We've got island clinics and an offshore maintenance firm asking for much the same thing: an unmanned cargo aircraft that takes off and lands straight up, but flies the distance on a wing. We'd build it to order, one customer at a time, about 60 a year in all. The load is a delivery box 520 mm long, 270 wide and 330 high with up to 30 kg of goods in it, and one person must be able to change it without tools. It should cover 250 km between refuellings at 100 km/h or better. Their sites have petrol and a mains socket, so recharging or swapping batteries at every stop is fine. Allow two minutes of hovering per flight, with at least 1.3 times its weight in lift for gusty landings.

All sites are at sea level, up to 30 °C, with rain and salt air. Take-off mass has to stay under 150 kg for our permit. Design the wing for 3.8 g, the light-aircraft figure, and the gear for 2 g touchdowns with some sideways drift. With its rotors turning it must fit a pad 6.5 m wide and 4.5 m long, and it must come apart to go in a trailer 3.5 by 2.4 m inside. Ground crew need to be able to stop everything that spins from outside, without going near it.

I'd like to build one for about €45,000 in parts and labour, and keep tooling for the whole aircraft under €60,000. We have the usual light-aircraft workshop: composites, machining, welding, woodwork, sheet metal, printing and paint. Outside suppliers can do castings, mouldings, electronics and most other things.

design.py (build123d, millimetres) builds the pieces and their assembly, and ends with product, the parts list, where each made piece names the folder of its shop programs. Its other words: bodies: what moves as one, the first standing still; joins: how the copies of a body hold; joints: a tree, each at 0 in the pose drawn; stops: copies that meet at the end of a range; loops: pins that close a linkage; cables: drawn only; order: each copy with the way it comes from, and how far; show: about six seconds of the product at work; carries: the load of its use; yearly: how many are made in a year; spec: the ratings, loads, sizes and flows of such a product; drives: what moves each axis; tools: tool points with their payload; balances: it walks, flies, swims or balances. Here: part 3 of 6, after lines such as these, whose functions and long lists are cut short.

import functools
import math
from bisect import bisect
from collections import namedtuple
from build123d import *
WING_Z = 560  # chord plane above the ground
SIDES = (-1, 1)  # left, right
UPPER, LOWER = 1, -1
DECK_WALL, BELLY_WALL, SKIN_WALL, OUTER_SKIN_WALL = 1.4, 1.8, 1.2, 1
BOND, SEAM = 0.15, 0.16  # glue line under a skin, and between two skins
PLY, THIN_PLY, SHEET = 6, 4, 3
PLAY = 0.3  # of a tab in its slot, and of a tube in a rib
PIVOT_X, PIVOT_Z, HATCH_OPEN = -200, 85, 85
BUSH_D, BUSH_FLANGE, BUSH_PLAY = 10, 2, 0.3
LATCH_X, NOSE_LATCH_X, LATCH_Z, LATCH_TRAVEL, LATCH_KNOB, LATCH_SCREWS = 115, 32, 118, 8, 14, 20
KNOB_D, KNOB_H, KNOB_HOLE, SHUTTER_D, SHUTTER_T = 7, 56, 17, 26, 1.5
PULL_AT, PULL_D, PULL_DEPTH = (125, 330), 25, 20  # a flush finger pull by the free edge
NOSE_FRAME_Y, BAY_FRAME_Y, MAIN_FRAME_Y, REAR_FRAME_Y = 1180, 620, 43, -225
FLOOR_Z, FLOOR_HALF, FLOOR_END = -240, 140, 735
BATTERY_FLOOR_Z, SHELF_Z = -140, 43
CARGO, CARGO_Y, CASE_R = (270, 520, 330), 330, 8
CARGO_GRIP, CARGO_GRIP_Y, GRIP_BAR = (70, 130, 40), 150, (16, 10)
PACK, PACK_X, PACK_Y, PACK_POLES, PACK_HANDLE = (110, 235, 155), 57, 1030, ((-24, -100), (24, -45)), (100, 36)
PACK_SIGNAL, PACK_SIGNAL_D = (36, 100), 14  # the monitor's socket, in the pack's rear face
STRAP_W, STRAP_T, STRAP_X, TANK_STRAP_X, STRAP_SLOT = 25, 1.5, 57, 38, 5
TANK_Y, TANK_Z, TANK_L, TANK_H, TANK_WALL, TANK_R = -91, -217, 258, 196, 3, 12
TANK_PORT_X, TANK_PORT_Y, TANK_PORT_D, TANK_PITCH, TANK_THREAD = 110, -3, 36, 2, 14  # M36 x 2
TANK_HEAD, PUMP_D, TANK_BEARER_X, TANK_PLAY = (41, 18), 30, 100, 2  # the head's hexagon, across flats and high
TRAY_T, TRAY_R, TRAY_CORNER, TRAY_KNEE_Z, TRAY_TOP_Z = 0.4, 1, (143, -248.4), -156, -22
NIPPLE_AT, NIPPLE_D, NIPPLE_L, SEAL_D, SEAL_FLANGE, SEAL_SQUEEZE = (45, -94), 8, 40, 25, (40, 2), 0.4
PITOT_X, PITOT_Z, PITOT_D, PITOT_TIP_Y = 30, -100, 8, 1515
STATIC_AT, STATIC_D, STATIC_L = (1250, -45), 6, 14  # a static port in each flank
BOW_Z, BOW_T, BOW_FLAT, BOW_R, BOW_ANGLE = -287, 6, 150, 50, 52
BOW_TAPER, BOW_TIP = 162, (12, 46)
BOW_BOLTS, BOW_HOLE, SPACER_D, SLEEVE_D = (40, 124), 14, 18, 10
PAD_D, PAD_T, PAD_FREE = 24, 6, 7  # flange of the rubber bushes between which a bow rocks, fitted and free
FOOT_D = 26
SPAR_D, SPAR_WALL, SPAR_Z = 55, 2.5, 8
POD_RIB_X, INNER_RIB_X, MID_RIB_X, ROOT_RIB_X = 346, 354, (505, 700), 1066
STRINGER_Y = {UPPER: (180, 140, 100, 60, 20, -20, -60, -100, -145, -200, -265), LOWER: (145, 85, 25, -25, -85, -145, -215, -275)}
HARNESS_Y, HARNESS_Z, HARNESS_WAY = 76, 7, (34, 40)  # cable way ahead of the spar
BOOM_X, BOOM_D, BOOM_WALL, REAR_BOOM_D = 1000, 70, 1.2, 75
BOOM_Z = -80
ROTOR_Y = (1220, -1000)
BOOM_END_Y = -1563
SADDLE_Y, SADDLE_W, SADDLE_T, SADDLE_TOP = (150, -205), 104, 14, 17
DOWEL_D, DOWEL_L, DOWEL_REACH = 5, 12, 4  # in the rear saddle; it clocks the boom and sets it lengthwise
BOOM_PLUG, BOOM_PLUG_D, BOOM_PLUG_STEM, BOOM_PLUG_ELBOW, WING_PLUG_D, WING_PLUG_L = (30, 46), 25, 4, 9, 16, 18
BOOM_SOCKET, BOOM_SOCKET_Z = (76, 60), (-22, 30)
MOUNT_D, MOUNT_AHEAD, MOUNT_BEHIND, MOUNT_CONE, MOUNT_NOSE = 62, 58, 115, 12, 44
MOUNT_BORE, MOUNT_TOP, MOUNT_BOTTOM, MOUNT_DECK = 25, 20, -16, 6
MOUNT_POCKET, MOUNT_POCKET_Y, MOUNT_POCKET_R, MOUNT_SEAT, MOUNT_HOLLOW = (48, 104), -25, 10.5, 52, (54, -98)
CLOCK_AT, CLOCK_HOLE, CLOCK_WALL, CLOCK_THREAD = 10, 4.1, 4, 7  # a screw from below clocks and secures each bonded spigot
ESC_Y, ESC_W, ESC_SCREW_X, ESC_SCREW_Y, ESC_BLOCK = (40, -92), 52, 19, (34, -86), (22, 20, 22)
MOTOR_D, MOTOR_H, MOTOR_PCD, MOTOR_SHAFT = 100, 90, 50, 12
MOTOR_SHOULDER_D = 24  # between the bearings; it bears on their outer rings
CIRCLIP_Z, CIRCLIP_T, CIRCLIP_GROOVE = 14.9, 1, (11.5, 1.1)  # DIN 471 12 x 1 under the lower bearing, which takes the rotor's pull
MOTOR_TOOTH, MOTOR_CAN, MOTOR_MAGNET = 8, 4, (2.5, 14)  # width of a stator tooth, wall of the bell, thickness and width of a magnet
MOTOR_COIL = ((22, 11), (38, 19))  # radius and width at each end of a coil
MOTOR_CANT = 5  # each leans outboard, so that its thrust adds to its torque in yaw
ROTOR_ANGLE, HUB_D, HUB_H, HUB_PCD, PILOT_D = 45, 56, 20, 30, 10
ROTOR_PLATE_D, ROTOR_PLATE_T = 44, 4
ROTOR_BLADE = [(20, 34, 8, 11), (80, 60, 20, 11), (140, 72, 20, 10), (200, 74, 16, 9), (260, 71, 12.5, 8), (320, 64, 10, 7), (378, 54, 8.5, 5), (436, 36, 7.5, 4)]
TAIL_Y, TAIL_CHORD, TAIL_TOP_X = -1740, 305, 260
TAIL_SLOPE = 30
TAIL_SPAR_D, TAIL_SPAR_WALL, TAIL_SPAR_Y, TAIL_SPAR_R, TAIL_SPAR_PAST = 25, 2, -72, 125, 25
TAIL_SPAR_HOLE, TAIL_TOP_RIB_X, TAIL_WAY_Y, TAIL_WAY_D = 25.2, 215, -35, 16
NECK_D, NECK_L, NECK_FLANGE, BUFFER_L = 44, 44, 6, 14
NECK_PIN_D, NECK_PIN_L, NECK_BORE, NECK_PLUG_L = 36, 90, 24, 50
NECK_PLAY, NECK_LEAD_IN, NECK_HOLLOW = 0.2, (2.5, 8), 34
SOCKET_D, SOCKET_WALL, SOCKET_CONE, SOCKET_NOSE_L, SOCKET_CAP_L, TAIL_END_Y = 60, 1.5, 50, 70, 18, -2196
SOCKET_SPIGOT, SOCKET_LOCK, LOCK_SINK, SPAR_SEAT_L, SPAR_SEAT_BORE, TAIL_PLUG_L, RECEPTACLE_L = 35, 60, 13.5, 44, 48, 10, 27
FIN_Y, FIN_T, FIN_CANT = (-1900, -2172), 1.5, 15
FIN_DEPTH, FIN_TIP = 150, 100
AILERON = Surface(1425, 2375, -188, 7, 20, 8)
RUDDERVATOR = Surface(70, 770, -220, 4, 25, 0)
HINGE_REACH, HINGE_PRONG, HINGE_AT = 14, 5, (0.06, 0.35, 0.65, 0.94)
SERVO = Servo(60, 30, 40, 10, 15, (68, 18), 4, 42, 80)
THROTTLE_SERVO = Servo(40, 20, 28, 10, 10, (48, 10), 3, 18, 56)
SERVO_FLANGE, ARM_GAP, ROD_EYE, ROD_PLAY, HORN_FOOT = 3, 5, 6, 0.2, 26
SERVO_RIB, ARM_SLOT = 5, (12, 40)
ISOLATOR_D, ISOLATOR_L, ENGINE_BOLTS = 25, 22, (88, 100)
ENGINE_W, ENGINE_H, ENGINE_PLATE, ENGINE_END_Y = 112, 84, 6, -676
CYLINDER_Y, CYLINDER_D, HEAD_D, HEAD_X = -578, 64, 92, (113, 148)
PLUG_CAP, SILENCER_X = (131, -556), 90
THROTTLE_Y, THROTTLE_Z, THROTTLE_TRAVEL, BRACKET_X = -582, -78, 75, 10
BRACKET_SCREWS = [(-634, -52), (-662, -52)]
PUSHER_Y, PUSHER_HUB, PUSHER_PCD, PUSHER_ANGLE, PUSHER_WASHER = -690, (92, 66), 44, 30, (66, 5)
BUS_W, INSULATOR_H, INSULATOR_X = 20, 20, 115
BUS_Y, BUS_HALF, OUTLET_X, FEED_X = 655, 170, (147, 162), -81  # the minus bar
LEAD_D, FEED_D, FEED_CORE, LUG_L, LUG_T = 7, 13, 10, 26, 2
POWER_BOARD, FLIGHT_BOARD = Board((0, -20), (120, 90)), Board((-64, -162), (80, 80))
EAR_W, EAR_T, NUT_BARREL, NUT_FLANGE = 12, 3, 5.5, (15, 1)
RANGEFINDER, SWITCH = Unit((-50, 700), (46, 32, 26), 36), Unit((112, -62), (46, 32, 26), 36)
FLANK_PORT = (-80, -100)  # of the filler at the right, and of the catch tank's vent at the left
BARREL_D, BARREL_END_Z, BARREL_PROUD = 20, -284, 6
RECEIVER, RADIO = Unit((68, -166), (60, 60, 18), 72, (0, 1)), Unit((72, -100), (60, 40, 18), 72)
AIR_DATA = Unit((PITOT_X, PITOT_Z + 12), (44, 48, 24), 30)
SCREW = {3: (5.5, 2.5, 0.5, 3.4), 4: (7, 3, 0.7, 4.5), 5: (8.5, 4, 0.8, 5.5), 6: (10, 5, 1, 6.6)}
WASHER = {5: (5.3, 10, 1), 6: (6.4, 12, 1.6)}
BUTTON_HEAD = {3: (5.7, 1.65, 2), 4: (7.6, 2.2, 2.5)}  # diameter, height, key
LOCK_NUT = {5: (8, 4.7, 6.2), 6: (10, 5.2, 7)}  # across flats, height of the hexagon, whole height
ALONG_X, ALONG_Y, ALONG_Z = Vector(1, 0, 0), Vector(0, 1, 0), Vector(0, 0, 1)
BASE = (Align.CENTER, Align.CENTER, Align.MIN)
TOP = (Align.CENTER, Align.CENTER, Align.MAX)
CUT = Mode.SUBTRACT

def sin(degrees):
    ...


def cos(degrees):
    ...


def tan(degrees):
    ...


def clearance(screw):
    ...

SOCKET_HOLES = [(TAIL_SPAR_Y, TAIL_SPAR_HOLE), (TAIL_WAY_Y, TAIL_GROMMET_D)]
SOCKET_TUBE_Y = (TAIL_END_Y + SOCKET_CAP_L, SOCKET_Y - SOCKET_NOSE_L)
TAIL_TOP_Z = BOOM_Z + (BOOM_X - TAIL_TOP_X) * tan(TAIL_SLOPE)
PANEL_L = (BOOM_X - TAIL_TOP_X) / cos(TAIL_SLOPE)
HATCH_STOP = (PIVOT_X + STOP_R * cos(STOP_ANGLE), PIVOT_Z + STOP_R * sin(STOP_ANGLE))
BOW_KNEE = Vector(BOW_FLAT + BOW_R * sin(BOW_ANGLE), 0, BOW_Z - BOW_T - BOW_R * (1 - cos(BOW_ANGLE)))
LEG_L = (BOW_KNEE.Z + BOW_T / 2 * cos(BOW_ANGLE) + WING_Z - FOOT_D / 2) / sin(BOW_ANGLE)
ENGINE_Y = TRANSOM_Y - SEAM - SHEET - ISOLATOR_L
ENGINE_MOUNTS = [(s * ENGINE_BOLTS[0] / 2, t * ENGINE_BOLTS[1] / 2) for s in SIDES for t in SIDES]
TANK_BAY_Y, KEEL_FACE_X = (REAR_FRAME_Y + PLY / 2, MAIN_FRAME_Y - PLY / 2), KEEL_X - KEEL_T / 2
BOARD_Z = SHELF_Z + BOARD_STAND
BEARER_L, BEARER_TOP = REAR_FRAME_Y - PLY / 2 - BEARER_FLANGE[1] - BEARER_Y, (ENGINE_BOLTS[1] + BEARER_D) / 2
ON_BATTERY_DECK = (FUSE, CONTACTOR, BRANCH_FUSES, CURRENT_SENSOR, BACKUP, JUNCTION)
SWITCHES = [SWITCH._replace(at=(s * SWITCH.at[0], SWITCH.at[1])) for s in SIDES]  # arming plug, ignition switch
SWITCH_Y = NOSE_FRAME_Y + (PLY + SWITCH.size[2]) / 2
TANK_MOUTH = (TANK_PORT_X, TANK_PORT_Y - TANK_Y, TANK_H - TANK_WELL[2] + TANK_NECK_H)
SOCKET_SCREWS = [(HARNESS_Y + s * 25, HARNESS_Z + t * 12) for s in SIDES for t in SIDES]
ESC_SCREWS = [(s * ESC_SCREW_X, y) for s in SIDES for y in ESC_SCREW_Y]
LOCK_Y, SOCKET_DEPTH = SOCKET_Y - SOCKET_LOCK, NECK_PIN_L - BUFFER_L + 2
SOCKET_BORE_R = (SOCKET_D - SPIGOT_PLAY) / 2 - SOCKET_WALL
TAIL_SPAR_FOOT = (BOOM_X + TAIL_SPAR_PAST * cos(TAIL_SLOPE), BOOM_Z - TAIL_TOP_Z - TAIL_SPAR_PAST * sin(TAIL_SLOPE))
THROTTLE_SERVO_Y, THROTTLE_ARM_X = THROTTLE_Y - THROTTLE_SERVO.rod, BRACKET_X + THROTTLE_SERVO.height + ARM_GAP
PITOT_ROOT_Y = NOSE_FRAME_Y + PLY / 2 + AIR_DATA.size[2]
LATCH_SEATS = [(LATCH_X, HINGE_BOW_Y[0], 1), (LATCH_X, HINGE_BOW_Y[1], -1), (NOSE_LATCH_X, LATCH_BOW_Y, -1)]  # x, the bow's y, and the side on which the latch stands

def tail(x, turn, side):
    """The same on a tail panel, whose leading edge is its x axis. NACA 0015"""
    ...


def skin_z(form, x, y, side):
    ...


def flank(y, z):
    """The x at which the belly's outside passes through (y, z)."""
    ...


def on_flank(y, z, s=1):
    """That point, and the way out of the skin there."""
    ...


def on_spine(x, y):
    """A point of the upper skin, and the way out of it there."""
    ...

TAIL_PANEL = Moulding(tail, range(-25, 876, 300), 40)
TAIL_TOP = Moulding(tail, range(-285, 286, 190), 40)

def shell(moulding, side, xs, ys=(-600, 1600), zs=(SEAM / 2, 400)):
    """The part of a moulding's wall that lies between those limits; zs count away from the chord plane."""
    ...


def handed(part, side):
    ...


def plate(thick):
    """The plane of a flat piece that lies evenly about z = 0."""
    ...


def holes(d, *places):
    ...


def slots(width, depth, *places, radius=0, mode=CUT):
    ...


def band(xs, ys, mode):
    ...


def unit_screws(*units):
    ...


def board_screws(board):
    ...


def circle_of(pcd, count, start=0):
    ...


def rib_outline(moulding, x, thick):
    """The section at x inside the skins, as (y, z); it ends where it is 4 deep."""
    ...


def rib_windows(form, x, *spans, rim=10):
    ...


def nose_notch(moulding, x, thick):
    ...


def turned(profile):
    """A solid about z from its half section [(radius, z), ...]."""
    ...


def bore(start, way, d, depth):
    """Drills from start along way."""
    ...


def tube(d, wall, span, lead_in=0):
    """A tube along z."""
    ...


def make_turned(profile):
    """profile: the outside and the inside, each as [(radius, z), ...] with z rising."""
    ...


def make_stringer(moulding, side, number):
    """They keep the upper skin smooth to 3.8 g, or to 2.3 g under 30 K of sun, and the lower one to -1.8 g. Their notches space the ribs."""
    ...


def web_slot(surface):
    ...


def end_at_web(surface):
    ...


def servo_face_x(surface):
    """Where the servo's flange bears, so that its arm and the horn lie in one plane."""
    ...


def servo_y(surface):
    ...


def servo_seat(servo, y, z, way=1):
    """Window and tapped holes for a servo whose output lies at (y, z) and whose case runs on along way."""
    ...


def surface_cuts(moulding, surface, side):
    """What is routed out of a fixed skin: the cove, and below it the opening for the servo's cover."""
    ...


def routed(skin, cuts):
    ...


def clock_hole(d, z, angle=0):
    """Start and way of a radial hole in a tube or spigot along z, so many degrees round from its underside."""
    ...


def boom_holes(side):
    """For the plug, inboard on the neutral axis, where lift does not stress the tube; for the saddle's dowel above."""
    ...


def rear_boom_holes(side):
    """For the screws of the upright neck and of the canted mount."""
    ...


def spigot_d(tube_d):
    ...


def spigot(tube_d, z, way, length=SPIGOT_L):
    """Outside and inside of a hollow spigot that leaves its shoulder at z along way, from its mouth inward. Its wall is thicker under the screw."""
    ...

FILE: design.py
def mount_profile(rear):
    """About the boom's axis, from the motor. The rear mount couples the two tubes."""
    barrel, way, behind = MOUNT_D / 2, MOUNT_BORE / 2, REAR_BOOM_D if rear else BOOM_D
    outside, inside = spigot(behind, -MOUNT_BEHIND, -1)
    outside += [(behind / 2, 3 - MOUNT_BEHIND), (barrel, 3 + MOUNT_CONE - MOUNT_BEHIND)]
    inside += [(MOUNT_HOLLOW[0] / 2, inside[-1][1]), (MOUNT_HOLLOW[0] / 2, MOUNT_HOLLOW[1]), (way, MOUNT_HOLLOW[1])]
    if not rear:
        return outside + [(barrel, MOUNT_NOSE - 8), (barrel - 8, MOUNT_NOSE)], inside + [(way, 0), (0, way / tan(59))] + [(0, MOUNT_NOSE)]
    ahead, hollow = spigot(BOOM_D, MOUNT_AHEAD, 1)
    return outside + [(barrel, MOUNT_AHEAD - 10), (BOOM_D / 2, MOUNT_AHEAD - 2)] + ahead[::-1], inside + [(way, hollow[-1][1])] + hollow[::-1]


def mount_clocks(rear):
    """The tube's diameter and the z of each clocking screw."""
    return [(REAR_BOOM_D, -MOUNT_BEHIND - CLOCK_AT), (BOOM_D, MOUNT_AHEAD + CLOCK_AT)] if rear else [(BOOM_D, -MOUNT_BEHIND - CLOCK_AT)]


def make_mount(rear):
    """Its y axis is the motor's."""
    with BuildPart() as mount:
        add(make_turned(mount_profile(rear)))
        with Locations((0, MOUNT_TOP, 0)):
            Box(100, 30, 2 * MOUNT_SEAT, align=(Align.CENTER, Align.MIN, Align.CENTER), mode=CUT)
        with Locations((0, MOUNT_BOTTOM, ESC_Y[1] - 2)):
            Box(100, 30, MOUNT_SEAT - ESC_Y[1] + 2, align=(Align.CENTER, Align.MAX, Align.MIN), mode=CUT)
        with BuildSketch(Plane.XZ.offset(MOUNT_DECK - MOUNT_TOP)):
            slots(*MOUNT_POCKET, (0, MOUNT_POCKET_Y), radius=MOUNT_POCKET_R, mode=Mode.ADD)
        extrude(amount=MOUNT_D, mode=CUT)
        for x, z in circle_of(MOTOR_PCD, 4, 45):
            bore((x, MOUNT_TOP, z), (0, -1, 0), clearance(6), MOUNT_DECK)
        for x, z in ESC_SCREWS:
            bore((x, MOUNT_BOTTOM, z), (0, 1, 0), 4, 9)  # M4
            bore((x, MOUNT_BOTTOM, z), (0, 1, 0), 3.3, 12)
        for d, z in mount_clocks(rear):
            bore(*clock_hole(spigot_d(d), z), 4, CLOCK_THREAD)  # M4
    return mount.part


def make_clamp_plate(d, thick, pcd, count):
    """It squeezes a rotor or the pusher onto its flange."""
    with BuildPart() as washer:
        with BuildSketch():
            Circle(d / 2)
            holes(PILOT_D + 0.5, (0, 0))
            holes(clearance(5), *circle_of(pcd, count))
        extrude(amount=thick)
    return washer.part


def make_rotor_plate():
    return make_clamp_plate(ROTOR_PLATE_D, ROTOR_PLATE_T, HUB_PCD, 4)


def make_pusher_plate():
    return make_clamp_plate(*PUSHER_WASHER, PUSHER_PCD, 6)


# ---------------------------------------------------------------- tail

def neck_profile():
    """From the boom's end; its pin plugs into the tail socket."""
    plug, hollow = spigot(REAR_BOOM_D, NECK_FLANGE, 1, NECK_PLUG_L)
    end, pin, waist = -NECK_L - NECK_PIN_L, (NECK_PIN_D - NECK_PLAY) / 2, 6 - NECK_L
    outside = [(pin - NECK_LEAD_IN[0], end), (pin, end + NECK_LEAD_IN[1]), (pin, -NECK_L), (NECK_D / 2, -NECK_L), (NECK_D / 2, 0), (REAR_BOOM_D / 2 - 2, 0), (REAR_BOOM_D / 2, 2)]
    return outside + plug[::-1], [(NECK_BORE / 2, end), (NECK_BORE / 2, waist), (NECK_HOLLOW / 2, waist), (NECK_HOLLOW / 2, hollow[-1][1])] + hollow[::-1]


NECK_CLOCK = clock_hole(spigot_d(REAR_BOOM_D), NECK_FLANGE + CLOCK_AT)
NOSE_CLOCKS = [clock_hole(2 * SOCKET_BORE_R, -SOCKET_NOSE_L - CLOCK_AT, s * (90 - TAIL_SLOPE)) for s in SIDES]  # one for each side of the tail
SOCKET_CLOCK = clock_hole(SOCKET_D, SOCKET_TUBE_Y[1] - CLOCK_AT)


def make_neck():
    with BuildPart() as neck:
        add(make_turned(neck_profile()))
        bore((0, -NECK_PIN_D / 2, LOCK_Y - BOOM_END_Y), (0, 1, 0), 6, 10)  # M6
        bore(*NECK_CLOCK, 4, CLOCK_THREAD)  # M4
    return neck.part


BUFFER = ([(NECK_D / 2 - 2, 0), (NECK_D / 2 - 1, 1), (NECK_D / 2 - 1, BUFFER_L - 1), (NECK_D / 2 - 2, BUFFER_L)], [(NECK_PIN_D / 2 + 0.1, 0), (NECK_PIN_D / 2 + 0.1, BUFFER_L)])


def socket_nose_profile():
    end = -SOCKET_NOSE_L - SOCKET_SPIGOT
    outside = [(SOCKET_BORE_R - 1, end), (SOCKET_BORE_R, end + 1), (SOCKET_BORE_R, -SOCKET_NOSE_L), (SOCKET_D / 2, -SOCKET_NOSE_L), (SOCKET_D / 2, -SOCKET_CONE),
               (NECK_D / 2, 0)]
    relief = [(SOCKET_BORE_R - 3, end), (SOCKET_BORE_R - 3, end + 17), (NECK_BORE / 2, end + 17)]
    return outside, relief + [(NECK_BORE / 2, -SOCKET_DEPTH), (NECK_PIN_D / 2, -SOCKET_DEPTH), (NECK_PIN_D / 2, -1), (NECK_PIN_D / 2 + 1, 0)]


def make_socket_nose():
    with BuildPart() as nose:
        add(make_turned(socket_nose_profile()))
        with Locations(Plane((0, -SOCKET_D / 2, -SOCKET_LOCK), z_dir=(0, -1, 0))):
            CounterSinkHole(clearance(6) / 2, LOCK_SINK / 2, SOCKET_D / 2, 90)
        for hole in NOSE_CLOCKS:
            bore(*hole, 4, CLOCK_THREAD)  # M4
            bore(*hole, 3.3, CLOCK_THREAD + 2)
    return nose.part


def make_socket_tube():
    """Its y axis points up the tail's slope."""
    with BuildPart() as socket:
        add(tube(SOCKET_D, SOCKET_WALL, SOCKET_TUBE_Y))
        for y, d in SOCKET_HOLES:
            bore((0, SOCKET_D / 2, TAIL_Y + y), (0, -1, 0), d, 12)
        bore(*SOCKET_CLOCK, CLOCK_HOLE, 5)
    return socket.part


SPAR_SEAT = ([(SOCKET_BORE_R - 1, -SPAR_SEAT_L / 2), (SOCKET_BORE_R, 1 - SPAR_SEAT_L / 2), (SOCKET_BORE_R, SPAR_SEAT_L / 2 - 1), (SOCKET_BORE_R - 1, SPAR_SEAT_L / 2)],
             [(SPAR_SEAT_BORE / 2, -SPAR_SEAT_L / 2), (SPAR_SEAT_BORE / 2, SPAR_SEAT_L / 2)])


def make_spar_seat():
    """It backs the socket's wall where the tail spar enters."""
    with BuildPart() as seat:
        add(make_turned(SPAR_SEAT))
        bore((0, SOCKET_D / 2, 0), (0, -1, 0), TAIL_SPAR_HOLE, SOCKET_D)
    return seat.part


SOCKET_CAP = ([(SOCKET_D / 2 - 10, -SOCKET_CAP_L), (SOCKET_D / 2 - 3, 7 - SOCKET_CAP_L), (SOCKET_D / 2, -2), (SOCKET_D / 2, 0), (SOCKET_BORE_R, 0), (SOCKET_BORE_R, 14),
               (SOCKET_BORE_R - 1, 15)], [(0, -SOCKET_CAP_L), (0, -8), (SOCKET_BORE_R - 6, -8), (SOCKET_BORE_R - 6, 15)])


def make_fin():
    """Ventral fin, as (y, depth)."""
    front, rear = FIN_Y
    with BuildPart() as fin:
        with BuildSketch(plate(FIN_T)):
            with BuildLine():
                Polyline((front, 0), (rear, 0), (rear, -FIN_DEPTH), (rear + FIN_TIP, -FIN_DEPTH), close=True)
            make_face()
            fillet(vertices().group_by(Axis.Y)[0], 30)
        extrude(amount=FIN_T)
    return fin.part


def make_tail_spar():
    """One tube from socket to socket, about the middle of the flat top."""
    corners = [(s * x, 0, z) for s in SIDES for x, z in ((TAIL_TOP_X, 0), TAIL_SPAR_FOOT)[::s]]
    with BuildPart() as spar:
        with BuildLine() as path:
            FilletPolyline(corners, radius=TAIL_SPAR_R)
        with BuildSketch(Plane(corners[0], z_dir=Vector(corners[1]) - Vector(corners[0]))):
            Circle(TAIL_SPAR_D / 2)
            Circle(TAIL_SPAR_D / 2 - TAIL_SPAR_WALL, mode=CUT)
        sweep(path=path.wire())
    return spar.part


def make_tail_rib(servo=False):
    thick = SERVO_RIB if servo else THIN_PLY
    with BuildPart() as rib:
        with BuildSketch(plate(thick)):
            add(rib_outline(TAIL_PANEL, 0, thick))
            holes(TAIL_SPAR_D + PLAY, (TAIL_SPAR_Y, 0))
            holes(TAIL_WAY_D, (TAIL_WAY_Y, 0))
            nose_notch(TAIL_PANEL, 0, thick)
            if servo:
                end_at_web(RUDDERVATOR)
                servo_seat(SERVO, servo_y(RUDDERVATOR), RUDDERVATOR.servo_z)
            else:
                rib_windows(tail, 0, (-180, -100), rim=9)
                web_slot(RUDDERVATOR)
        extrude(amount=thick)
    return rib.part

def trim(end_x, way):
    """What is routed off the end of a tail skin: all beyond the line x = end_x(half thickness), along way."""
    stations = (-9, -18, -32, -52, -80, -120, -170, -230, -TAIL_CHORD)
    line = [(end_x(skin_z(tail, 0, y, UPPER)), y) for y in stations]
    nose = min(way * end_x(0), way * end_x(skin_z(tail, 0, -3, UPPER))) * way
    far = line[-1][0] + way * 40
    with BuildSketch() as offcut:
        with BuildLine():
            edge = Spline([(nose, 0)] + line)
            past, ahead = edge @ 1 + (edge % 1) * 10, edge @ 0 - (edge % 0) * 10
            Polyline(edge @ 1, past, (far, past.Y), (far, ahead.Y), ahead, edge @ 0)
        make_face()
    return offcut.sketch


def mitre(side, z):
    """How far a skin reaches past the corner of the chord planes, at half thickness z."""
    return (z - SKIN_WALL if side == UPPER else -z) * tan(TAIL_SLOPE / 2) - SEAM


def tail_skin_cuts(side):
    round_socket = lambda z: PANEL_L - math.sqrt((SOCKET_D / 2 + 2 * BOND) ** 2 - max(z - SKIN_WALL, 0) ** 2)
    return [trim(lambda z: -mitre(side, z), -1), trim(round_socket, 1), *surface_cuts(TAIL_PANEL, RUDDERVATOR, side)]


def tail_top_cuts(side):
    return [trim(lambda z: s * (TAIL_TOP_X + mitre(side, z)), s) for s in SIDES]


def make_tail_skin(hand, side):
    return handed(routed(shell(TAIL_PANEL, side, (-15, PANEL_L)), tail_skin_cuts(side)), hand)


def make_tail_top_skin(side):
    return routed(shell(TAIL_TOP, side, (-TAIL_TOP_X - 15, TAIL_TOP_X + 15)), tail_top_cuts(side))


def make_servo_bracket():
    """It hangs the throttle servo under the crankcase."""
    with BuildPart() as bracket:
        with BuildSketch(plate(SHEET)):
            slots(58, 50, (THROTTLE_SERVO_Y - THROTTLE_SERVO.length / 2 + THROTTLE_SERVO.offset, THROTTLE_Z + 8), radius=4, mode=Mode.ADD)
            servo_seat(THROTTLE_SERVO, THROTTLE_SERVO_Y, THROTTLE_Z, -1)
            holes(clearance(4), *BRACKET_SCREWS)
        extrude(amount=SHEET)
    return bracket.part


# ---------------------------------------------------------------- bought parts

def hex_recess(key, z, depth):
    with BuildSketch(Plane.XY.offset(z)) as recess:
        RegularPolygon(key / 2, 6, major_radius=False)
    extrude(recess.sketch, -depth, mode=CUT)


def make_screw(d, length):
    """ISO 4762"""
    head, key = SCREW[d][:2]
    with BuildPart() as screw:
        add(turned([(0, -length), (0.4 * d, -length), (d / 2, 0.1 * d - length), (d / 2, 0), (head / 2, 0), (head / 2, 0.9 * d), (0.45 * head, d), (0, d)]))
        hex_recess(key, d, 0.55 * d)
    return screw.part


def make_lock_screw():
    """ISO 10642 M6x20"""
    with BuildPart() as screw:
        add(turned([(0, -20), (2.4, -20), (3, -19.4), (3, -3.72), (6.72, 0), (0, 0)]))
        hex_recess(4, 0, 2.5)
    return screw.part


def make_shoulder_screw():
    """Shoulder 4, thread M3; its origin is the shoulder's face."""
    top = ROD_EYE + 2 * ROD_PLAY
    with BuildPart() as screw:
        add(turned([(0, -SHEET), (1.5, -SHEET), (1.5, 0), (2, 0), (2, top), (3.5, top), (3.5, top + 3), (0, top + 3)]))
        hex_recess(2, top + 3, 2)
    return screw.part


def make_button_screw(d, length):
    """ISO 7380"""
    head, high, key = BUTTON_HEAD[d]
    with BuildPart() as screw:
        add(turned([(0, -length), (0.38 * d, -length), (d / 2, 0.12 * d - length), (d / 2, 0), (head / 2, 0), (head / 2, 0.15 * high), (0.456 * head, 0.4 * high),
                    (0.228 * head, high), (0, high)]))
        hex_recess(key, high, 0.6 * high)
    return screw.part


def make_dowel():
    """ISO 2338"""
    with BuildPart() as dowel:
        Cylinder(DOWEL_D / 2, DOWEL_L, align=BASE)
        chamfer(dowel.edges().filter_by(GeomType.CIRCLE), 0.5)
    return dowel.part


def make_lock_nut(d):
    """ISO 7040"""
    flats, hexagon, high = LOCK_NUT[d]
    with BuildPart() as nut:
        with BuildSketch():
            RegularPolygon(flats / 2, 6, major_radius=False)
        extrude(amount=hexagon)
        Cylinder(0.75 * d, high, align=BASE)
        Hole(d / 2)
    return nut.part


def make_flange_nut():
    """Its flange bears on z = 0, under the panel."""
    return turned([(2, -NUT_FLANGE[1]), (NUT_FLANGE[0] / 2, -NUT_FLANGE[1]), (NUT_FLANGE[0] / 2, 0), (NUT_BARREL / 2, 0), (NUT_BARREL / 2, PLY - 0.5), (2, PLY - 0.5)])


def make_washer(inside, outside, thick):
    return tube(outside, (outside - inside) / 2, (0, thick))


def make_pillar(d, length, thread):
    """A spacer, damper or insulator with a tapped hole in each end."""
    with BuildPart() as pillar:
        Cylinder(d / 2, length, align=BASE)
        for z, way in ((0, 1), (length, -1)):
            bore((0, 0, z), (0, 0, way), thread, length / 2 - 0.5)
    return pillar.part


def make_isolator():
    with BuildPart() as bobbin:
        Cylinder(ISOLATOR_D / 2, ISOLATOR_L, align=BASE)
        Cylinder(3, 15, align=TOP)
        bore((0, 0, ISOLATOR_L), (0, 0, -1), 6, 10)
    return bobbin.part


def make_gear_bush():
    """Its flange bears on the bow at z = 0, and is drawn free."""
    neck = 0.2 - BOW_T / 2
    return turned([(SLEEVE_D / 2, neck), (BOW_HOLE / 2, neck), (BOW_HOLE / 2, 0), (PAD_D / 2, 0), (PAD_D / 2, PAD_FREE), (SLEEVE_D / 2, PAD_FREE)])


def make_foot():
    """About the middle of the leg's tip; x runs down the leg."""
    width = BOW_TIP[1] - BOW_TIP[0]
    with BuildPart() as foot:
        Cylinder(FOOT_D / 2, width + 12, rotation=(90, 0, 0))
        fillet(foot.edges().filter_by(GeomType.CIRCLE), 8)
        with Locations((4, 0, 0)):
            Box(FOOT_D, width, BOW_T, align=(Align.MAX, Align.CENTER, Align.CENTER), mode=CUT)
    return foot.part


def make_motor_base():
    """Base, bearing tube and twelve-tooth stator."""
    with BuildPart() as base:
        add(turned([(14, 0), (MOTOR_D / 2 - 4, 0), (MOTOR_D / 2 - 2, 2), (MOTOR_D / 2 - 2, 12), (19, 12), (19, 76), (14, 76), (14, 68),
                    (MOTOR_SHOULDER_D / 2, 68), (MOTOR_SHOULDER_D / 2, 24), (14, 24)]))
        with BuildSketch(Plane.XY.offset(24)):
            Circle(43)
            Circle(40, mode=CUT)
            with PolarLocations(41.5, 12, 15):
                Rectangle(6, 3, mode=CUT)
            with PolarLocations(29.5, 12):
                Rectangle(23, MOTOR_TOOTH)
        extrude(amount=44)
        for x, y in circle_of(MOTOR_PCD, 4, 45):
            bore((x, y, 0), (0, 0, 1), 6, 11)
    return base.part


def make_windings():
    with BuildPart() as coils:
        for k in range(12):
            for r, width in MOTOR_COIL:
                with BuildSketch(Plane((0, 0, 46), x_dir=(-sin(30 * k), cos(30 * k), 0), z_dir=(cos(30 * k), sin(30 * k), 0)).offset(r)):
                    RectangleRounded(width, 54, 4)
            loft(ruled=True)
        with BuildSketch(Plane.XY.offset(24)):
            with PolarLocations(29.5, 12):
                Rectangle(23, MOTOR_TOOTH)
        extrude(amount=44, mode=CUT)
        add(tube(52, 2, (19.5, 22)))
    return coils.part


def make_motor_bearing():
    """6001"""
    with BuildPart() as bearing:
        add(tube(28, 8 - 0.03, (0, 8)))
        for z in (0, 7.5):
            add(tube(24, 3.5, (z, z + 0.5)), mode=CUT)
    return bearing.part


def make_motor_circlip():
    """DIN 471"""
    r = CIRCLIP_GROOVE[0] / 2
    with BuildPart() as clip:
        with BuildSketch():
            Circle(r + 1.8)
            with Locations((r + 1.3, 0)):
                RectangleRounded(4, 7.5, 1)
                Rectangle(6, 1, mode=CUT)
            holes(2 * r, (0, 0))
            holes(1.7, *[(r + 1.5, 2 * s) for s in SIDES])
        extrude(amount=CIRCLIP_T)
    return clip.part


def make_motor_bell():
    """Shaft, vented bell and fourteen magnets."""
    r = MOTOR_D / 2
    with BuildPart() as bell:
        add(turned([(0, 8), (MOTOR_SHAFT / 2, 8), (MOTOR_SHAFT / 2, 76.1), (8, 76.1), (8, 78), (r - MOTOR_CAN, 78), (r - MOTOR_CAN, 14), (r, 14), (r, 80), (r - 4, 84), (26, 84),
                    (26, MOTOR_H), (PILOT_D / 2, MOTOR_H), (PILOT_D / 2, MOTOR_H + 15), (PILOT_D / 2 - 1, MOTOR_H + 16), (0, MOTOR_H + 16)]))
        with BuildSketch(Plane.XY.offset(CIRCLIP_Z + CIRCLIP_T)):
            Circle(MOTOR_SHAFT / 2)
            Circle(CIRCLIP_GROOVE[0] / 2, mode=CUT)
        extrude(amount=-CIRCLIP_GROOVE[1], mode=CUT)
        with BuildSketch(Plane.XY.offset(24)):
            with PolarLocations(r - MOTOR_CAN - MOTOR_MAGNET[0], 14):
                Rectangle(MOTOR_MAGNET[0] + 0.5, MOTOR_MAGNET[1], align=(Align.MIN, Align.CENTER))
        extrude(amount=44)
        for x, y in circle_of(72, 8, 22.5):
            bore((x, y, 78), (0, 0, 1), 14, 6)
        for x, y in circle_of(HUB_PCD, 4):
            bore((x, y, MOTOR_H), (0, 0, -1), 5, 12)
    return bell.part


def blade(rows, spin, rake):
    """Along x. spin 1 pulls toward +z while it turns anticlockwise about z; rake slants the tip."""
    sections = []
    for r, width, pitch, thick in rows:
        def at(share, rise):
            ahead = (0.5 - share) * width / cos(pitch)
            y = spin * (ahead * cos(pitch) - rise * sin(pitch))
            return Vector(r + rake * y * (r / rows[-1][0]) ** 2, y, ahead * sin(pitch) + rise * cos(pitch))

        faces = [Edge.make_bezier(at(0, 0), at(0, k * thick), at(0.5, 1.5 * k * thick), at(1, math.copysign(0.5, k))) for k in (0.8, -0.25)]
        sections.append(Wire([*faces, Edge.make_line(faces[0] @ 1, faces[1] @ 1)]))
    return Solid.make_loft(sections)


def make_propeller(rows, spin, hub, pcd, screws, rake=0):
    with BuildPart() as propeller:
        Cylinder(hub[0] / 2, hub[1], align=BASE, rotation=(0, 0, 90))
        for turn in (0, 180):
            add(Pos(0, 0, hub[1] / 2 - 3) * Rot(0, 0, turn) * blade(rows, spin, rake))
        bore((0, 0, 0), (0, 0, 1), PILOT_D + 0.1, hub[1])
        for x, y in circle_of(pcd, screws):
            bore((x, y, 0), (0, 0, 1), clearance(5), hub[1])
    return propeller.part


def make_rotor(side, spin):
    return make_propeller(ROTOR_BLADE, spin, (HUB_D, HUB_H), HUB_PCD, 4, rake=side)


def make_speed_controller():
    """It hangs from z = 0. Its sockets for supply and signal stand up into the mount; those for the motor are in its side."""
    with BuildPart() as case:
        with Locations((0, sum(ESC_Y) / 2, 0)):
            Box(ESC_W, ESC_Y[0] - ESC_Y[1], 3, align=TOP)
            Box(ESC_W, ESC_Y[0] - ESC_Y[1] - 24, 34, align=TOP)
        with Locations((0, sum(ESC_Y) / 2, -34)):
            with GridLocations(7, 1, 7, 1):
                Box(4, 140, 12, align=BASE, mode=CUT)
        Box(*ESC_BLOCK, align=BASE)
        for x, y in ESC_SCREWS:
            bore((x, y, 0), (0, 0, -1), clearance(4), 3)
    return case.part


def make_servo_case(servo):
    """The flange bears on z = 0, the output turns about z."""
    middle = servo.length / 2 - servo.offset
    with BuildPart() as case:
        with BuildSketch(Plane((middle, 0, -servo.depth))):
            RectangleRounded(servo.length, servo.width, 2)
        extrude(amount=servo.depth + servo.height)
        with BuildSketch(Plane((middle, 0, 0))):
            RectangleRounded(servo.holes[0] + 2 * servo.screw, servo.width, 2)
            holes(clearance(servo.screw), *[(s * servo.holes[0] / 2, t * servo.holes[1] / 2) for s in SIDES for t in SIDES])
        extrude(amount=SERVO_FLANGE)
        bore((0, 0, servo.height), (0, 0, -1), 8.1, 14)
    return case.part


def lever(length, z):
    """An arm along x with an M3 hole at its end."""
    with BuildSketch(Plane.XY.offset(z)) as outline:
        Circle(7)
        with Locations((length / 2, 0)):
            SlotCenterToCenter(length, 9)
        holes(3, (length, 0))
    extrude(outline.sketch, SHEET)


def make_servo_arm(servo):
    with BuildPart() as arm:
        add(turned([(0, servo.height - 13.9), (4, servo.height - 13.9), (4, servo.height + 0.1), (6, servo.height + 0.1), (6, servo.height + ARM_GAP), (0, servo.height + ARM_GAP)]))
        lever(servo.arm, servo.height + ARM_GAP)
    return arm.part


def make_pushrod(servo):
    """Along x, with a ball link at each end."""
    with BuildPart() as rod:
        with Locations((0, 0, 0), (servo.rod, 0, 0)):
            Cylinder(5, ROD_EYE)
        with Locations((servo.rod / 2, 0, 0)):
            Cylinder(2, servo.rod, rotation=(0, 90, 0))
        with Locations((10, 0, 0), (servo.rod - 10, 0, 0)):
            Cylinder(2.75, 14, rotation=(0, 90, 0))
        with Locations((0, 0, 0), (servo.rod, 0, 0)):
            Hole(2.05)
    return rod.part


def make_hinge_half(fork):
    """It turns about z; its prong runs along x."""
    wide = 6 if fork else 1.9
    with BuildPart() as half:
        with BuildSketch(Plane.XY.offset(-wide)):
            Circle(3.5)
            Rectangle(HINGE_REACH - 2, 4, align=(Align.MIN, Align.CENTER))
        extrude(amount=2 * wide)
        with Locations((HINGE_REACH, 0, 0)):
            Box(2, 8, 14, align=(Align.MAX, Align.CENTER, Align.CENTER))
        with Locations(Plane.YZ.offset(HINGE_REACH)):
            Cylinder(HINGE_PRONG / 2, 14, align=BASE)
        if fork:
            Box(12, 12, 4, mode=CUT)
            Cylinder(1.5, 2 * wide)
        else:
            Hole(1.55)
    return half.part


def make_latch_body():
    """The flange bears on z = 0; y points up."""
    with BuildPart() as case:
        Box(LATCH_SCREWS + 8, 12, 3, align=BASE)
        Box(12, 12, 38, align=BASE)
        bore((0, 0, 0), (0, 0, 1), 5.1, 3)
        bore((0, 0, 3), (0, 0, 1), 8.1, 33)
        with BuildSketch(Plane.XZ):
            with Locations((0, LATCH_KNOB + LATCH_TRAVEL / 2)):
                SlotCenterToCenter(LATCH_TRAVEL, KNOB_D + 0.1, rotation=90)
        extrude(amount=-6, mode=CUT)
        for s in SIDES:
            bore((s * LATCH_SCREWS / 2, 0, 0), (0, 0, 1), clearance(3), 3)
    return case.part


def make_latch_bolt():
    tip = -SHEET - BUSH_PLAY - PLY
    with BuildPart() as bolt:
        add(turned([(0, tip), (1.5, tip), (2.5, tip + 1), (2.5, 3.1), (4, 3.1), (4, 26), (0, 26)]))
        with Locations(Plane((0, 0, LATCH_KNOB), z_dir=(0, 1, 0))):
            Cylinder(KNOB_D / 2, KNOB_H, align=BASE)
        fillet(bolt.edges().sort_by(Axis.Y)[-1], 1.5)
    return bolt.part


def make_latch_shutter():
    """It slides with the knob and wipes the inside of the hatch, on z = 0, so that the knob's hole is always covered."""
    return tube(SHUTTER_D, (SHUTTER_D - KNOB_D - 0.2) / 2, (-SHUTTER_T, 0))


def make_crankcase():
    """Mounting plate, starter-generator, crankcase, two cylinders and carburettor."""
    behind = lambda y: Plane.XZ.offset(-y)
    with BuildPart() as engine:
        with BuildSketch(behind(ENGINE_Y)):
            RectangleRounded(ENGINE_BOLTS[0] + ISOLATOR_D, ENGINE_BOLTS[1] + ISOLATOR_D, ISOLATOR_D / 2)
            holes(clearance(6), *ENGINE_MOUNTS)
        extrude(amount=ENGINE_PLATE)
        with BuildSketch(behind(ENGINE_Y - ENGINE_PLATE)):
            Circle(ENGINE_W / 2 - 1)
        extrude(amount=20)
        with BuildSketch(behind(ENGINE_Y - ENGINE_PLATE - 20)):
            RectangleRounded(ENGINE_W, ENGINE_H, 26)
        extrude(amount=ENGINE_Y - ENGINE_PLATE - 20 - ENGINE_END_Y)
        barrel = [point for x in range(60, HEAD_X[0] - 4, 7) for point in ((CYLINDER_D / 2 - 5, x), (CYLINDER_D / 2, x), (CYLINDER_D / 2, x + 4), (CYLINDER_D / 2 - 5, x + 4))]
        head = [(CYLINDER_D / 2 - 5, HEAD_X[0] + 4), (HEAD_D / 2 - 6, HEAD_X[0] + 4), (HEAD_D / 2, HEAD_X[0] + 10), (HEAD_D / 2, HEAD_X[1] - 12), (HEAD_D / 2 - 4, HEAD_X[1] - 5),
                (HEAD_D / 2 - 14, HEAD_X[1]), (0, HEAD_X[1])]
        for s in SIDES:
            with Locations(Plane((0, CYLINDER_Y, 0), z_dir=(s, 0, 0))):
                add(turned([(0, 40), (CYLINDER_D / 2 - 5, 40)] + barrel + head))
            with Locations((s * PLUG_CAP[0], PLUG_CAP[1], -30)):
                Cylinder(7, 58, align=TOP)
        with Locations((0, THROTTLE_Y, 2 - ENGINE_H / 2)):
            Cylinder(20, 65, align=TOP)
        with Locations((0, THROTTLE_Y, -ENGINE_H / 2 - 63)):
            Cylinder(30, 40, align=TOP)
        with Locations((0, THROTTLE_Y, THROTTLE_Z)):
            Cylinder(14, 40, mode=CUT)
        bore((24, THROTTLE_Y, THROTTLE_Z), (-1, 0, 0), 5.1, 42)
        with Locations((BRACKET_X - SHEET, sum(y for y, _ in BRACKET_SCREWS) / 2, 2 - ENGINE_H / 2)):
            Box(12, 42, 19, align=(Align.MAX, Align.CENTER, Align.MAX))
        for y, z in BRACKET_SCREWS:
            bore((BRACKET_X - SHEET, y, z), (-1, 0, 0), 4, 10)
        bore((0, ENGINE_END_Y, 0), (0, 1, 0), 25.1, 150)
    return engine.part


def make_crankshaft():
    """The propeller's flange is z = 0."""
    nose = PUSHER_Y - ENGINE_END_Y
    with BuildPart() as shaft:
        add(turned([(0, nose - 149.9), (12.5, nose - 149.9), (12.5, nose + 0.1), (20, nose + 0.1), (20, nose + 2), (ENGINE_W / 2 - 1, nose + 2), (ENGINE_W / 2 - 1, 0), (PILOT_D / 2, 0),
                    (PILOT_D / 2, 19), (PILOT_D / 2 - 1, 20), (0, 20)]))
        for x, y in circle_of(PUSHER_PCD, 6):
            bore((x, y, 0), (0, 0, -1), 5, 11)
    return shaft.part


def make_throttle():
    """Butterfly, shaft and lever, about z; drawn at idle."""
    with BuildPart() as throttle:
        with Locations((0, 0, -17.9)):
            Cylinder(2.5, THROTTLE_ARM_X + 17.9, align=BASE)
        with Locations(Rot(0, 0, THROTTLE_TRAVEL / 2 + 10)):
            Cylinder(13.6, 1.2, rotation=(0, 90, 0))
        lever(THROTTLE_SERVO.arm, THROTTLE_ARM_X)
    return throttle.part


def make_silencer():
    """It hangs from z = 0, under its cylinder."""
    return turned([(0, 0), (9, 0), (9, -14), (20, -16), (24, -22), (24, -165), (18, -172), (9, -172), (9, -215), (8, -215), (8, -172), (0, -172)])


def has_ears(unit):
    return unit.screws > unit.size[unit.along[1]]


def make_unit(unit, barrel=0, fins=False):
    """A boxed unit that stands on z = 0, with two ears or two inserts for its screws; a barrel reaches down through its panel."""
    length, width, high = unit.size
    with BuildPart() as case:
        with BuildSketch():
            RectangleRounded(length, width, 5)
        extrude(amount=high)
        chamfer(case.edges().group_by(Axis.Z)[-1], 2)
        if fins:
            with Locations(*[(x, 0, high) for x in range(-28, 29, 8)]):
                Box(4, width, 8, align=TOP, mode=CUT)
        if barrel:
            Cylinder(BARREL_D / 2, barrel, align=TOP)
        screws = unit_screws(unit._replace(at=(0, 0)))
        if has_ears(unit):
            with BuildSketch():
                SlotCenterToCenter(unit.screws, EAR_W, rotation=90 * unit.along[1])
                holes(clearance(4), *screws)
            extrude(amount=EAR_T)
        else:
            for x, y in screws:
                bore((x, y, 0), (0, 0, 1), 4, 9)
    return case.part


def make_switch():
    """It stands on the nose frame; its barrel, along x, ends just outside the flank."""
    with BuildPart() as case:
        add(make_unit(SWITCH))
        with BuildSketch(Plane((SWITCH.size[0] / 2, 0, SWITCH.size[2] / 2), z_dir=(1, 0, 0))):
            Circle(BARREL_D / 2)
        extrude(amount=round(flank(SWITCH_Y, SWITCH.at[1]) + BARREL_PROUD - SWITCH.at[0] - SWITCH.size[0] / 2))
    return case.part


def make_flank_unit(unit):
    """The filler or the catch tank. It is screwed to a keel from inside the tank bay; its barrel ends outside the flank, under the wing's root."""
    return make_unit(unit, round(flank(*FLANK_PORT) + 2 * BARREL_PROUD - KEEL_FACE_X + TRAY_T))


def make_flank_seal():
    """About a barrel along z. Its flange lies on the slanting skin and its sleeve covers the cut edge, so that drips stay outside on the paint."""
    skin = Plane.XY.rotated((0, on_flank(*FLANK_PORT)[1].get_angle(ALONG_X), 0))
    with BuildPart() as seal:
        Cylinder(SEAL_D / 2 - 0.05, 2 * SEAL_D)
        with Locations(skin.offset(SEAL_FLANGE[1] / 2)):
            Box(2 * SEAL_D, 2 * SEAL_D, 3 * BELLY_WALL, align=TOP, mode=Mode.INTERSECT)
        with Locations(skin.offset(-SEAL_SQUEEZE)):
            Cylinder(SEAL_FLANGE[0] / 2, SEAL_FLANGE[1], align=BASE)
        Cylinder(BARREL_D / 2 - SEAL_SQUEEZE, 2 * SEAL_D, mode=CUT)
    return seal.part


def make_nipple():
    """Its flange is bonded under the tray, z = 0."""
    r = NIPPLE_D / 2
    return turned([(r - 1, -NIPPLE_L), (r - 0.5, -NIPPLE_L), (r, 4 - NIPPLE_L), (r, -1), (3 * r, -1), (3 * r, 0), (r - 1, 0)])


def make_finger_pull():
    """Its flange is bonded on the hatch, z = 0; the finger hooks under its lip."""
    r = PULL_D / 2 - 0.05
    return turned([(0, -PULL_DEPTH), (r, -PULL_DEPTH), (r, BOND), (r + 3, BOND), (r + 2.5, 1), (r - 3, 1), (r - 3, -2), (r - 0.8, -3), (r - 0.8, 1 - PULL_DEPTH), (0, 1 - PULL_DEPTH)])


def make_static_port():
    """Its flange lies on the skin at z = 0."""
    return turned([(1, -STATIC_L), (STATIC_D / 2, -STATIC_L), (STATIC_D / 2, 0), (STATIC_D, 0), (STATIC_D - 1, 0.8), (1, 0.8)])


def make_air_data():
    with BuildPart() as case:
        add(make_unit(AIR_DATA))
        bore((0, PITOT_Z - AIR_DATA.at[1], AIR_DATA.size[2]), (0, 0, -1), 6, 10)
    return case.part


def make_pitot():
    length = PITOT_TIP_Y - PITOT_ROOT_Y
    return turned([(1, -8), (3, -8), (3, 0), (PITOT_D / 2, 0), (PITOT_D / 2, length - 10), (1.5, length), (1, length)])


def make_case(size):
    with BuildPart() as box:
        with BuildSketch():
            RectangleRounded(*size[:2], CASE_R + 4)
        extrude(amount=size[2])
        fillet(box.edges().group_by(Axis.Z)[-1], CASE_R)
    return box.part


def make_pack():
    """Two power sockets, the monitor's socket, and a bridge handle, under which its strap runs."""
    (width, high), (bar_w, bar_t) = PACK_HANDLE, GRIP_BAR
    with BuildPart() as pack:
        add(make_case(PACK))
        with Locations(*[(x, y, PACK[2]) for x, y in PACK_POLES]):
            Cylinder(FEED_D / 2 + 2, 10, align=BASE)
        with BuildSketch(Plane.XZ.offset(-bar_w / 2)):
            slots(width, 2 * high, (0, PACK[2]), radius=bar_t + 4, mode=Mode.ADD)
            slots(width - 2 * bar_t, 2 * (high - bar_t), (0, PACK[2]), radius=4)
        extrude(amount=bar_w)
        bore((PACK_SIGNAL[0], -PACK[1] / 2, PACK_SIGNAL[1]), ALONG_Y, PACK_SIGNAL_D, 8)
    return pack.part


def make_delivery_box():
    """Two sunk grips in its lid, between the straps."""
    (width, length, deep), grips = CARGO_GRIP, [(0, s * CARGO_GRIP_Y) for s in SIDES]
    with BuildPart() as box:
        add(make_case(CARGO))
        with BuildSketch(Plane.XY.offset(CARGO[2])):
            slots(width, length, *grips, radius=12, mode=Mode.ADD)
        extrude(amount=-deep, mode=CUT)
        with Locations(*[(x, y, CARGO[2]) for x, y in grips]):
            Box(GRIP_BAR[0], length, GRIP_BAR[1], align=TOP)
    return box.part


def make_strap(length, high, radius):
    """A closed loop in the y-z plane, from z = 0 up."""
    with BuildPart() as strap:
        with BuildSketch(Plane.YZ.offset(-STRAP_W / 2)):
            for grow, mode in ((STRAP_T, Mode.ADD), (0, CUT)):
                with BuildSketch(mode=mode) as loop:
                    band((-length / 2 - grow, length / 2 + grow), (-grow, high + grow), Mode.ADD)
                    fillet(loop.vertices().group_by(Axis.Y)[-1], radius + grow)
        extrude(amount=STRAP_W)
    return strap.part


def make_pickup():
    """Hexagon head and pump in one; its seal bears on the neck's top, z = 0."""
    (flats, high), pump, plug, foot = TANK_HEAD, PUMP_D / 2, TANK_PORT_D / 2, TANK_WALL + 5 - TANK_MOUTH[2]
    with BuildPart() as module:
        add(turned([(0, foot), (pump, foot), (pump, foot + 60), (6, foot + 66), (6, -TANK_THREAD), (plug - 1, -TANK_THREAD), (plug, 1 - TANK_THREAD), (plug, 0), (0, 0)]))
        with BuildSketch():
            RegularPolygon(flats / 2, 6, major_radius=False, rotation=30)
        extrude(amount=high)
    return module.part


def make_lug(d, screw):
    """A ring lug for a lead of that diameter, which leaves along x."""
    with BuildPart() as lug:
        with BuildSketch():
            Circle(d - 1)
            Rectangle(13, d + 2, align=(Align.MIN, Align.CENTER))
            holes(WASHER[screw][0], (0, 0))
        extrude(amount=LUG_T)
        with Locations(Plane((11, 0, d / 2 + 2), z_dir=(1, 0, 0))):
            Cylinder(d / 2 + 1.5, LUG_L - 11, align=BASE)
    return lug.part


def make_grommet(d, panel):
    """Its flange bears on z = 0, and its lip catches behind the panel."""
    with BuildPart() as grommet:
        for z, thick, grow in ((0, 1.5, 5), (-panel, panel, -0.1), (-panel - 1.5, 1.5, 1.5)):
            with BuildSketch(Plane.XY.offset(z)):
                Circle((d + grow) / 2)
                holes(d - 5, (0, 0))
            extrude(amount=thick)
    return grommet.part


def make_boom_socket():
    """It hangs on the outer boom rib, by screws that lie open when the wing is off. The harness enters inboard, the boom's plug from below, the wing's outboard."""
    with BuildPart() as socket:
        with Locations((SADDLE_W / 2, 0, BOOM_SOCKET_Z[0])):
            Box(*BOOM_SOCKET, BOOM_SOCKET_Z[1] - BOOM_SOCKET_Z[0], align=(Align.MAX, Align.CENTER, Align.MIN))
        with Locations((0, 0, BOOM_SOCKET_Z[0])):
            Box(BOOM_PLUG[0] - 5.6, BOOM_PLUG[1] - 5.6, 12.2, align=BASE, mode=CUT)
        bore((SADDLE_W / 2, 0, HARNESS_Z), (-1, 0, 0), WING_PLUG_D + 0.8, 12.2)
        for y, z in SOCKET_SCREWS:
            bore((SADDLE_W / 2, y - HARNESS_Y, z), (-1, 0, 0), 4, 9)
    return socket.part


def make_boom_plug():
    """About the boom's axis. Its elbow lies round the tube to a short stem at -x; the leads leave the stem's end, and are fed in ahead of it."""
    shoulder, r = BOOM_SOCKET_Z[0] - BOOM_Z, BOOM_D / 2 + 0.05
    with BuildPart() as plug:
        with BuildSketch(Plane.XZ.offset(-BOOM_PLUG[1] / 2)):
            Circle(r + BOOM_PLUG_ELBOW)
            band((-BOOM_D, 0), (-BOOM_PLUG_D / 2 - 4, BOOM_D), Mode.INTERSECT)
            band((-BOOM_PLUG[0] / 2, BOOM_PLUG[0] / 2), (r + 0.1, shoulder), Mode.ADD)
            holes(2 * r, (0, 0))
        extrude(amount=BOOM_PLUG[1])
        with Locations((0, 0, shoulder)):
            Box(BOOM_PLUG[0] - 6, BOOM_PLUG[1] - 6, 12, align=BASE)
        with Locations(Plane((BOOM_PLUG_STEM - BOOM_D / 2, 0, 0), z_dir=(-1, 0, 0))):
            Cylinder(BOOM_PLUG_D / 2 - 0.1, 2 * BOOM_PLUG_STEM, align=BASE)
    return plug.part


def make_wing_plug():
    """Its collar bears on the root rib's outer face, z = 0."""
    reach = ROOT_RIB_X + PLY / 2 - (BOOM_X + SADDLE_W / 2 - 12)
    return turned([(0, -reach), (WING_PLUG_D / 2 - 1, -reach), (WING_PLUG_D / 2, 1 - reach), (WING_PLUG_D / 2, 0), (11, 0), (11, 3), (6, WING_PLUG_L), (0, WING_PLUG_L)])


def make_tail_plug():
    """In the end of the neck's pin, z = 0."""
    return turned([(0, -10), (6.9, -10), (6.9, 0), (NECK_BORE / 2 - 0.05, 0), (NECK_BORE / 2 - 0.05, TAIL_PLUG_L), (0, TAIL_PLUG_L)])


def make_tail_receptacle():
    """In the floor of the socket, z = 0."""
    return turned([(0, -RECEPTACLE_L), (NECK_BORE / 2 - 0.05, -RECEPTACLE_L), (NECK_BORE / 2 - 0.05, 0), (7, 0), (7, -8.2), (0, -8.2)])


# ---------------------------------------------------------------- places

def placed(piece, places):
    return [Pos(0, 0, WING_Z) * place * piece for place in places]


def facing(point, way, x_dir=None):
    """The piece's z axis points along way."""
    return Plane(point, x_dir=x_dir, z_dir=way).location


def rib_at(x):
    return Plane.YZ.offset(x).location


def ribs_at(*xs):
    return [rib_at(s * x) for s in SIDES for x in xs]


def frame_at(y, s=1, x=0, z=0):
    return facing((x, y, z), (0, -s, 0), (s, 0, 0))


def floor_at(top, thick, y=0):
    return Pos(0, y, top - thick / 2)


def along_y(x, y, z):
    return facing((x, y, z), (0, 1, 0), (-1, 0, 0))


def along_span(y, s=1):
    return facing((0, y, SPAR_Z), (s, 0, 0), (0, s, 0))


def on_booms(*ys):
    return [along_y(s * BOOM_X, y, BOOM_Z) for s in SIDES for y in ys]


def canted(s, y):
    """On the boom's axis under a motor, with z along the motor's shaft."""
    return Pos(s * BOOM_X, y, BOOM_Z) * Rot(0, s * MOTOR_CANT, 0)


def mounts_at(y):
    return [canted(s, y) * along_y(0, 0, 0) for s in SIDES]


def stringer_pair(moulding, side, number):
    return placed(make_stringer(moulding, side, number), [frame_at(STRINGER_Y[side][number], s) for s in SIDES])


def spread(places, points, z=0, flip=False):
    """A pattern on each of those places; flipped, its z axis points the other way."""
    return [place * Pos(x, y, z) * Rot(180 * flip, 0, 0) for place in places for x, y in points]


HERE = Location()
PANELS = {s: Pos(s * TAIL_TOP_X, TAIL_Y, TAIL_TOP_Z) * Rot(0, s * TAIL_SLOPE, 0) for s in SIDES}
TAIL_MIDDLE = Pos(0, TAIL_Y, TAIL_TOP_Z)
HANDS = {-1: "left", 1: "right"}
ROTORS = [(f"{HANDS[s]} {end} rotor", s, y, s * way) for s in SIDES for end, y, way in zip(("front", "rear"), ROTOR_Y, (1, -1))]
MOTORS = [canted(s, y) * Pos(0, 0, MOUNT_TOP) for _, s, y, _ in ROTORS]
BELLS = [motor * Rot(0, 0, -s * ROTOR_ANGLE) for motor, (_, s, _, _) in zip(MOTORS, ROTORS)]
HUBS = [bell * Pos(0, 0, MOTOR_H) for bell in BELLS]
CONTROLLERS = [canted(s, y) * Pos(0, 0, MOUNT_BOTTOM) for _, s, y, _ in ROTORS]
SADDLES = [frame_at(y, 1, s * BOOM_X, BOOM_Z) for s in SIDES for y in SADDLE_Y]
CRANK = facing((0, PUSHER_Y, 0), (0, -1, 0), (cos(PUSHER_ANGLE), 0, sin(PUSHER_ANGLE)))
LATCHES = [facing((x, y + way * SHEET / 2, LATCH_Z), (0, way, 0), (-way, 0, 0)) for x, y, way in LATCH_SEATS]
KNOBS = [(latch * Pos(0, 0, LATCH_KNOB)).position for latch in LATCHES]
SHUTTERS = [facing(seat - ALONG_Z * DECK_WALL, out) for seat, out in [on_spine(knob.X, knob.Y) for knob in KNOBS]]
HINGE_FRAMES = [(MAIN_FRAME_Y, 1), (BAY_FRAME_Y, -1)]
CASES = [Pos(s * PACK_X, PACK_Y, BATTERY_FLOOR_Z) for s in SIDES]
BOARDS = [Pos(*board.at, BOARD_Z) for board in (POWER_BOARD, FLIGHT_BOARD)]
BOARD_HOLES = board_screws(POWER_BOARD) + board_screws(FLIGHT_BOARD)
INSULATORS = [(s * INSULATOR_X, BUS_Y) for s in SIDES]
OUTLETS = [(s * x, BUS_Y) for s in SIDES for x in OUTLET_X]
FEED = (FEED_X, BUS_Y)
BOTH_HANDS = [Rot(0, 180, 0), Location()]

# The faces that the boxed units stand on
ON_FLOOR, ON_BATTERY_FLOOR, ON_SHELF, ON_BEARER = [Pos(0, 0, z) for z in (FLOOR_Z, BATTERY_FLOOR_Z, SHELF_Z, BEARER_TOP)]
ON_REAR_FRAME = frame_at(REAR_FRAME_Y - PLY / 2)
ON_FIREWALL = frame_at(ENGINE_Y + ISOLATOR_L)
AT_SWITCHES = [facing((unit.at[0], NOSE_FRAME_Y + PLY / 2, unit.at[1]), (0, 1, 0), (s, 0, 0)) for s, unit in zip(SIDES, SWITCHES)]
AT_CATCH_TANK, AT_FILLER = [facing((s * (KEEL_FACE_X - TRAY_T), *FLANK_PORT), (-s, 0, 0), (0, 1, 0)) for s in SIDES]
FLANK_SEALS = [facing(port, (s, 0, 0), (0, out.Y, out.Z)) for s in SIDES for port, out in [on_flank(*FLANK_PORT, s)]]
ON_MAIN_FRAME = frame_at(MAIN_FRAME_Y + PLY / 2, -1)
STATIC_PORTS = [facing(*on_flank(*STATIC_AT, s)) for s in SIDES]
BARREL_L = FLOOR_Z - BARREL_END_Z


def seated(panel, unit):
    return [panel * Pos(*unit.at)]


def screwed(panel, thick, *units):
    return spread([panel], unit_screws(*units), -thick, flip=True)


def at_ears(z):
    """At the screws of the units on battery floor and shelf."""
    return spread([ON_BATTERY_FLOOR], unit_screws(*ON_BATTERY_DECK), z) + spread([ON_SHELF], unit_screws(RECEIVER, RADIO), z)


def at_hinges(point, z):
    """On both frames that carry the hatch; z counts from the face toward the bay."""
    return [facing((point[0], y + way * (PLY / 2 + z), point[1]), (0, way, 0)) for y, way in HINGE_FRAMES]


def behind_hinges(z):
    return [place * Rot(180, 0, 0) for point in ((PIVOT_X, PIVOT_Z), HATCH_STOP) for place in at_hinges(point, -PLY - z)]


def on_leg(s, along, y, off):
    """A point by a leg: along it from its knee, and off its inner face."""
    return Vector(s * (BOW_KNEE.X + along * cos(BOW_ANGLE) + off * sin(BOW_ANGLE)), y, BOW_KNEE.Z - along * sin(BOW_ANGLE) + off * cos(BOW_ANGLE))


def foot_at(s, y):
    return facing(on_leg(s, LEG_L, y + sum(BOW_TIP) / 2, BOW_T / 2), (s * sin(BOW_ANGLE), 0, cos(BOW_ANGLE)), (s * cos(BOW_ANGLE), 0, -sin(BOW_ANGLE)))


def up_slope(s, y):
    return facing((s * BOOM_X, y, BOOM_Z), (0, 1, 0), (-sin(TAIL_SLOPE), 0, -s * cos(TAIL_SLOPE)))


def clock_screws(s):
    """Along a boom from its front, and last in the tail's socket."""
    holes_in = [(on_booms(0)[s > 0], hole) for hole in boom_holes(s)[:1:-1] + rear_boom_holes(s)[::-1]] + [(up_slope(s, 0), SOCKET_CLOCK)]
    return [place * facing(start, -way) for place, (start, way, *_) in holes_in]


def fin_at(s):
    up = Vector(s * sin(FIN_CANT), 0, cos(FIN_CANT))
    return facing(Vector(s * BOOM_X, 0, BOOM_Z) - up * SOCKET_D / 2, ALONG_Y.cross(up), ALONG_Y)


def in_panels(*xs):
    return [PANELS[s] * rib_at(s * x) for s in SIDES for x in xs]


# A linkage: the places of the servo's case, its arm, the pins in arm and horn, the rod, and of what the rod turns
Linkage = namedtuple("Linkage", "name case arm pins rod pivot")


def linkage(name, panel, s, servo, face_x, output, pivot, case_way, lever_way):
    """output and pivot are (y, z); arm and horn point along lever_way, as a parallelogram."""
    across, lever_way = Vector(s, 0, 0), Vector(lever_way)
    start = Vector(s * face_x, *output)
    eyes = [Vector(s * (face_x + servo.height + ARM_GAP + SHEET), *point) + lever_way * servo.arm for point in (output, pivot)]
    rod = facing(eyes[0] + across * (ROD_PLAY + ROD_EYE / 2), across, eyes[1] - eyes[0])
    return Linkage(name, panel * facing(start, across, case_way), panel * facing(start, across, lever_way), [panel * facing(eye, across) for eye in eyes],
                   panel * rod, panel * facing((s * face_x, *pivot), across))


def surface_linkage(name, panel, s, surface):
    return linkage(f"{HANDS[s]} {name}", panel, s, SERVO, servo_face_x(surface), (servo_y(surface), surface.servo_z), (surface.hinge_y, surface.hinge_z),
                   (0, 1, 0), (0, 0, -1))


FLAPS = [(name, panels[s], s, surface) for name, panels, surface in (("aileron", {-1: HERE, 1: HERE}, AILERON), ("ruddervator", PANELS, RUDDERVATOR)) for s in SIDES]
CONTROLS = [surface_linkage(*flap) for flap in FLAPS]
IDLE = (0, -sin(THROTTLE_TRAVEL / 2), -cos(THROTTLE_TRAVEL / 2))
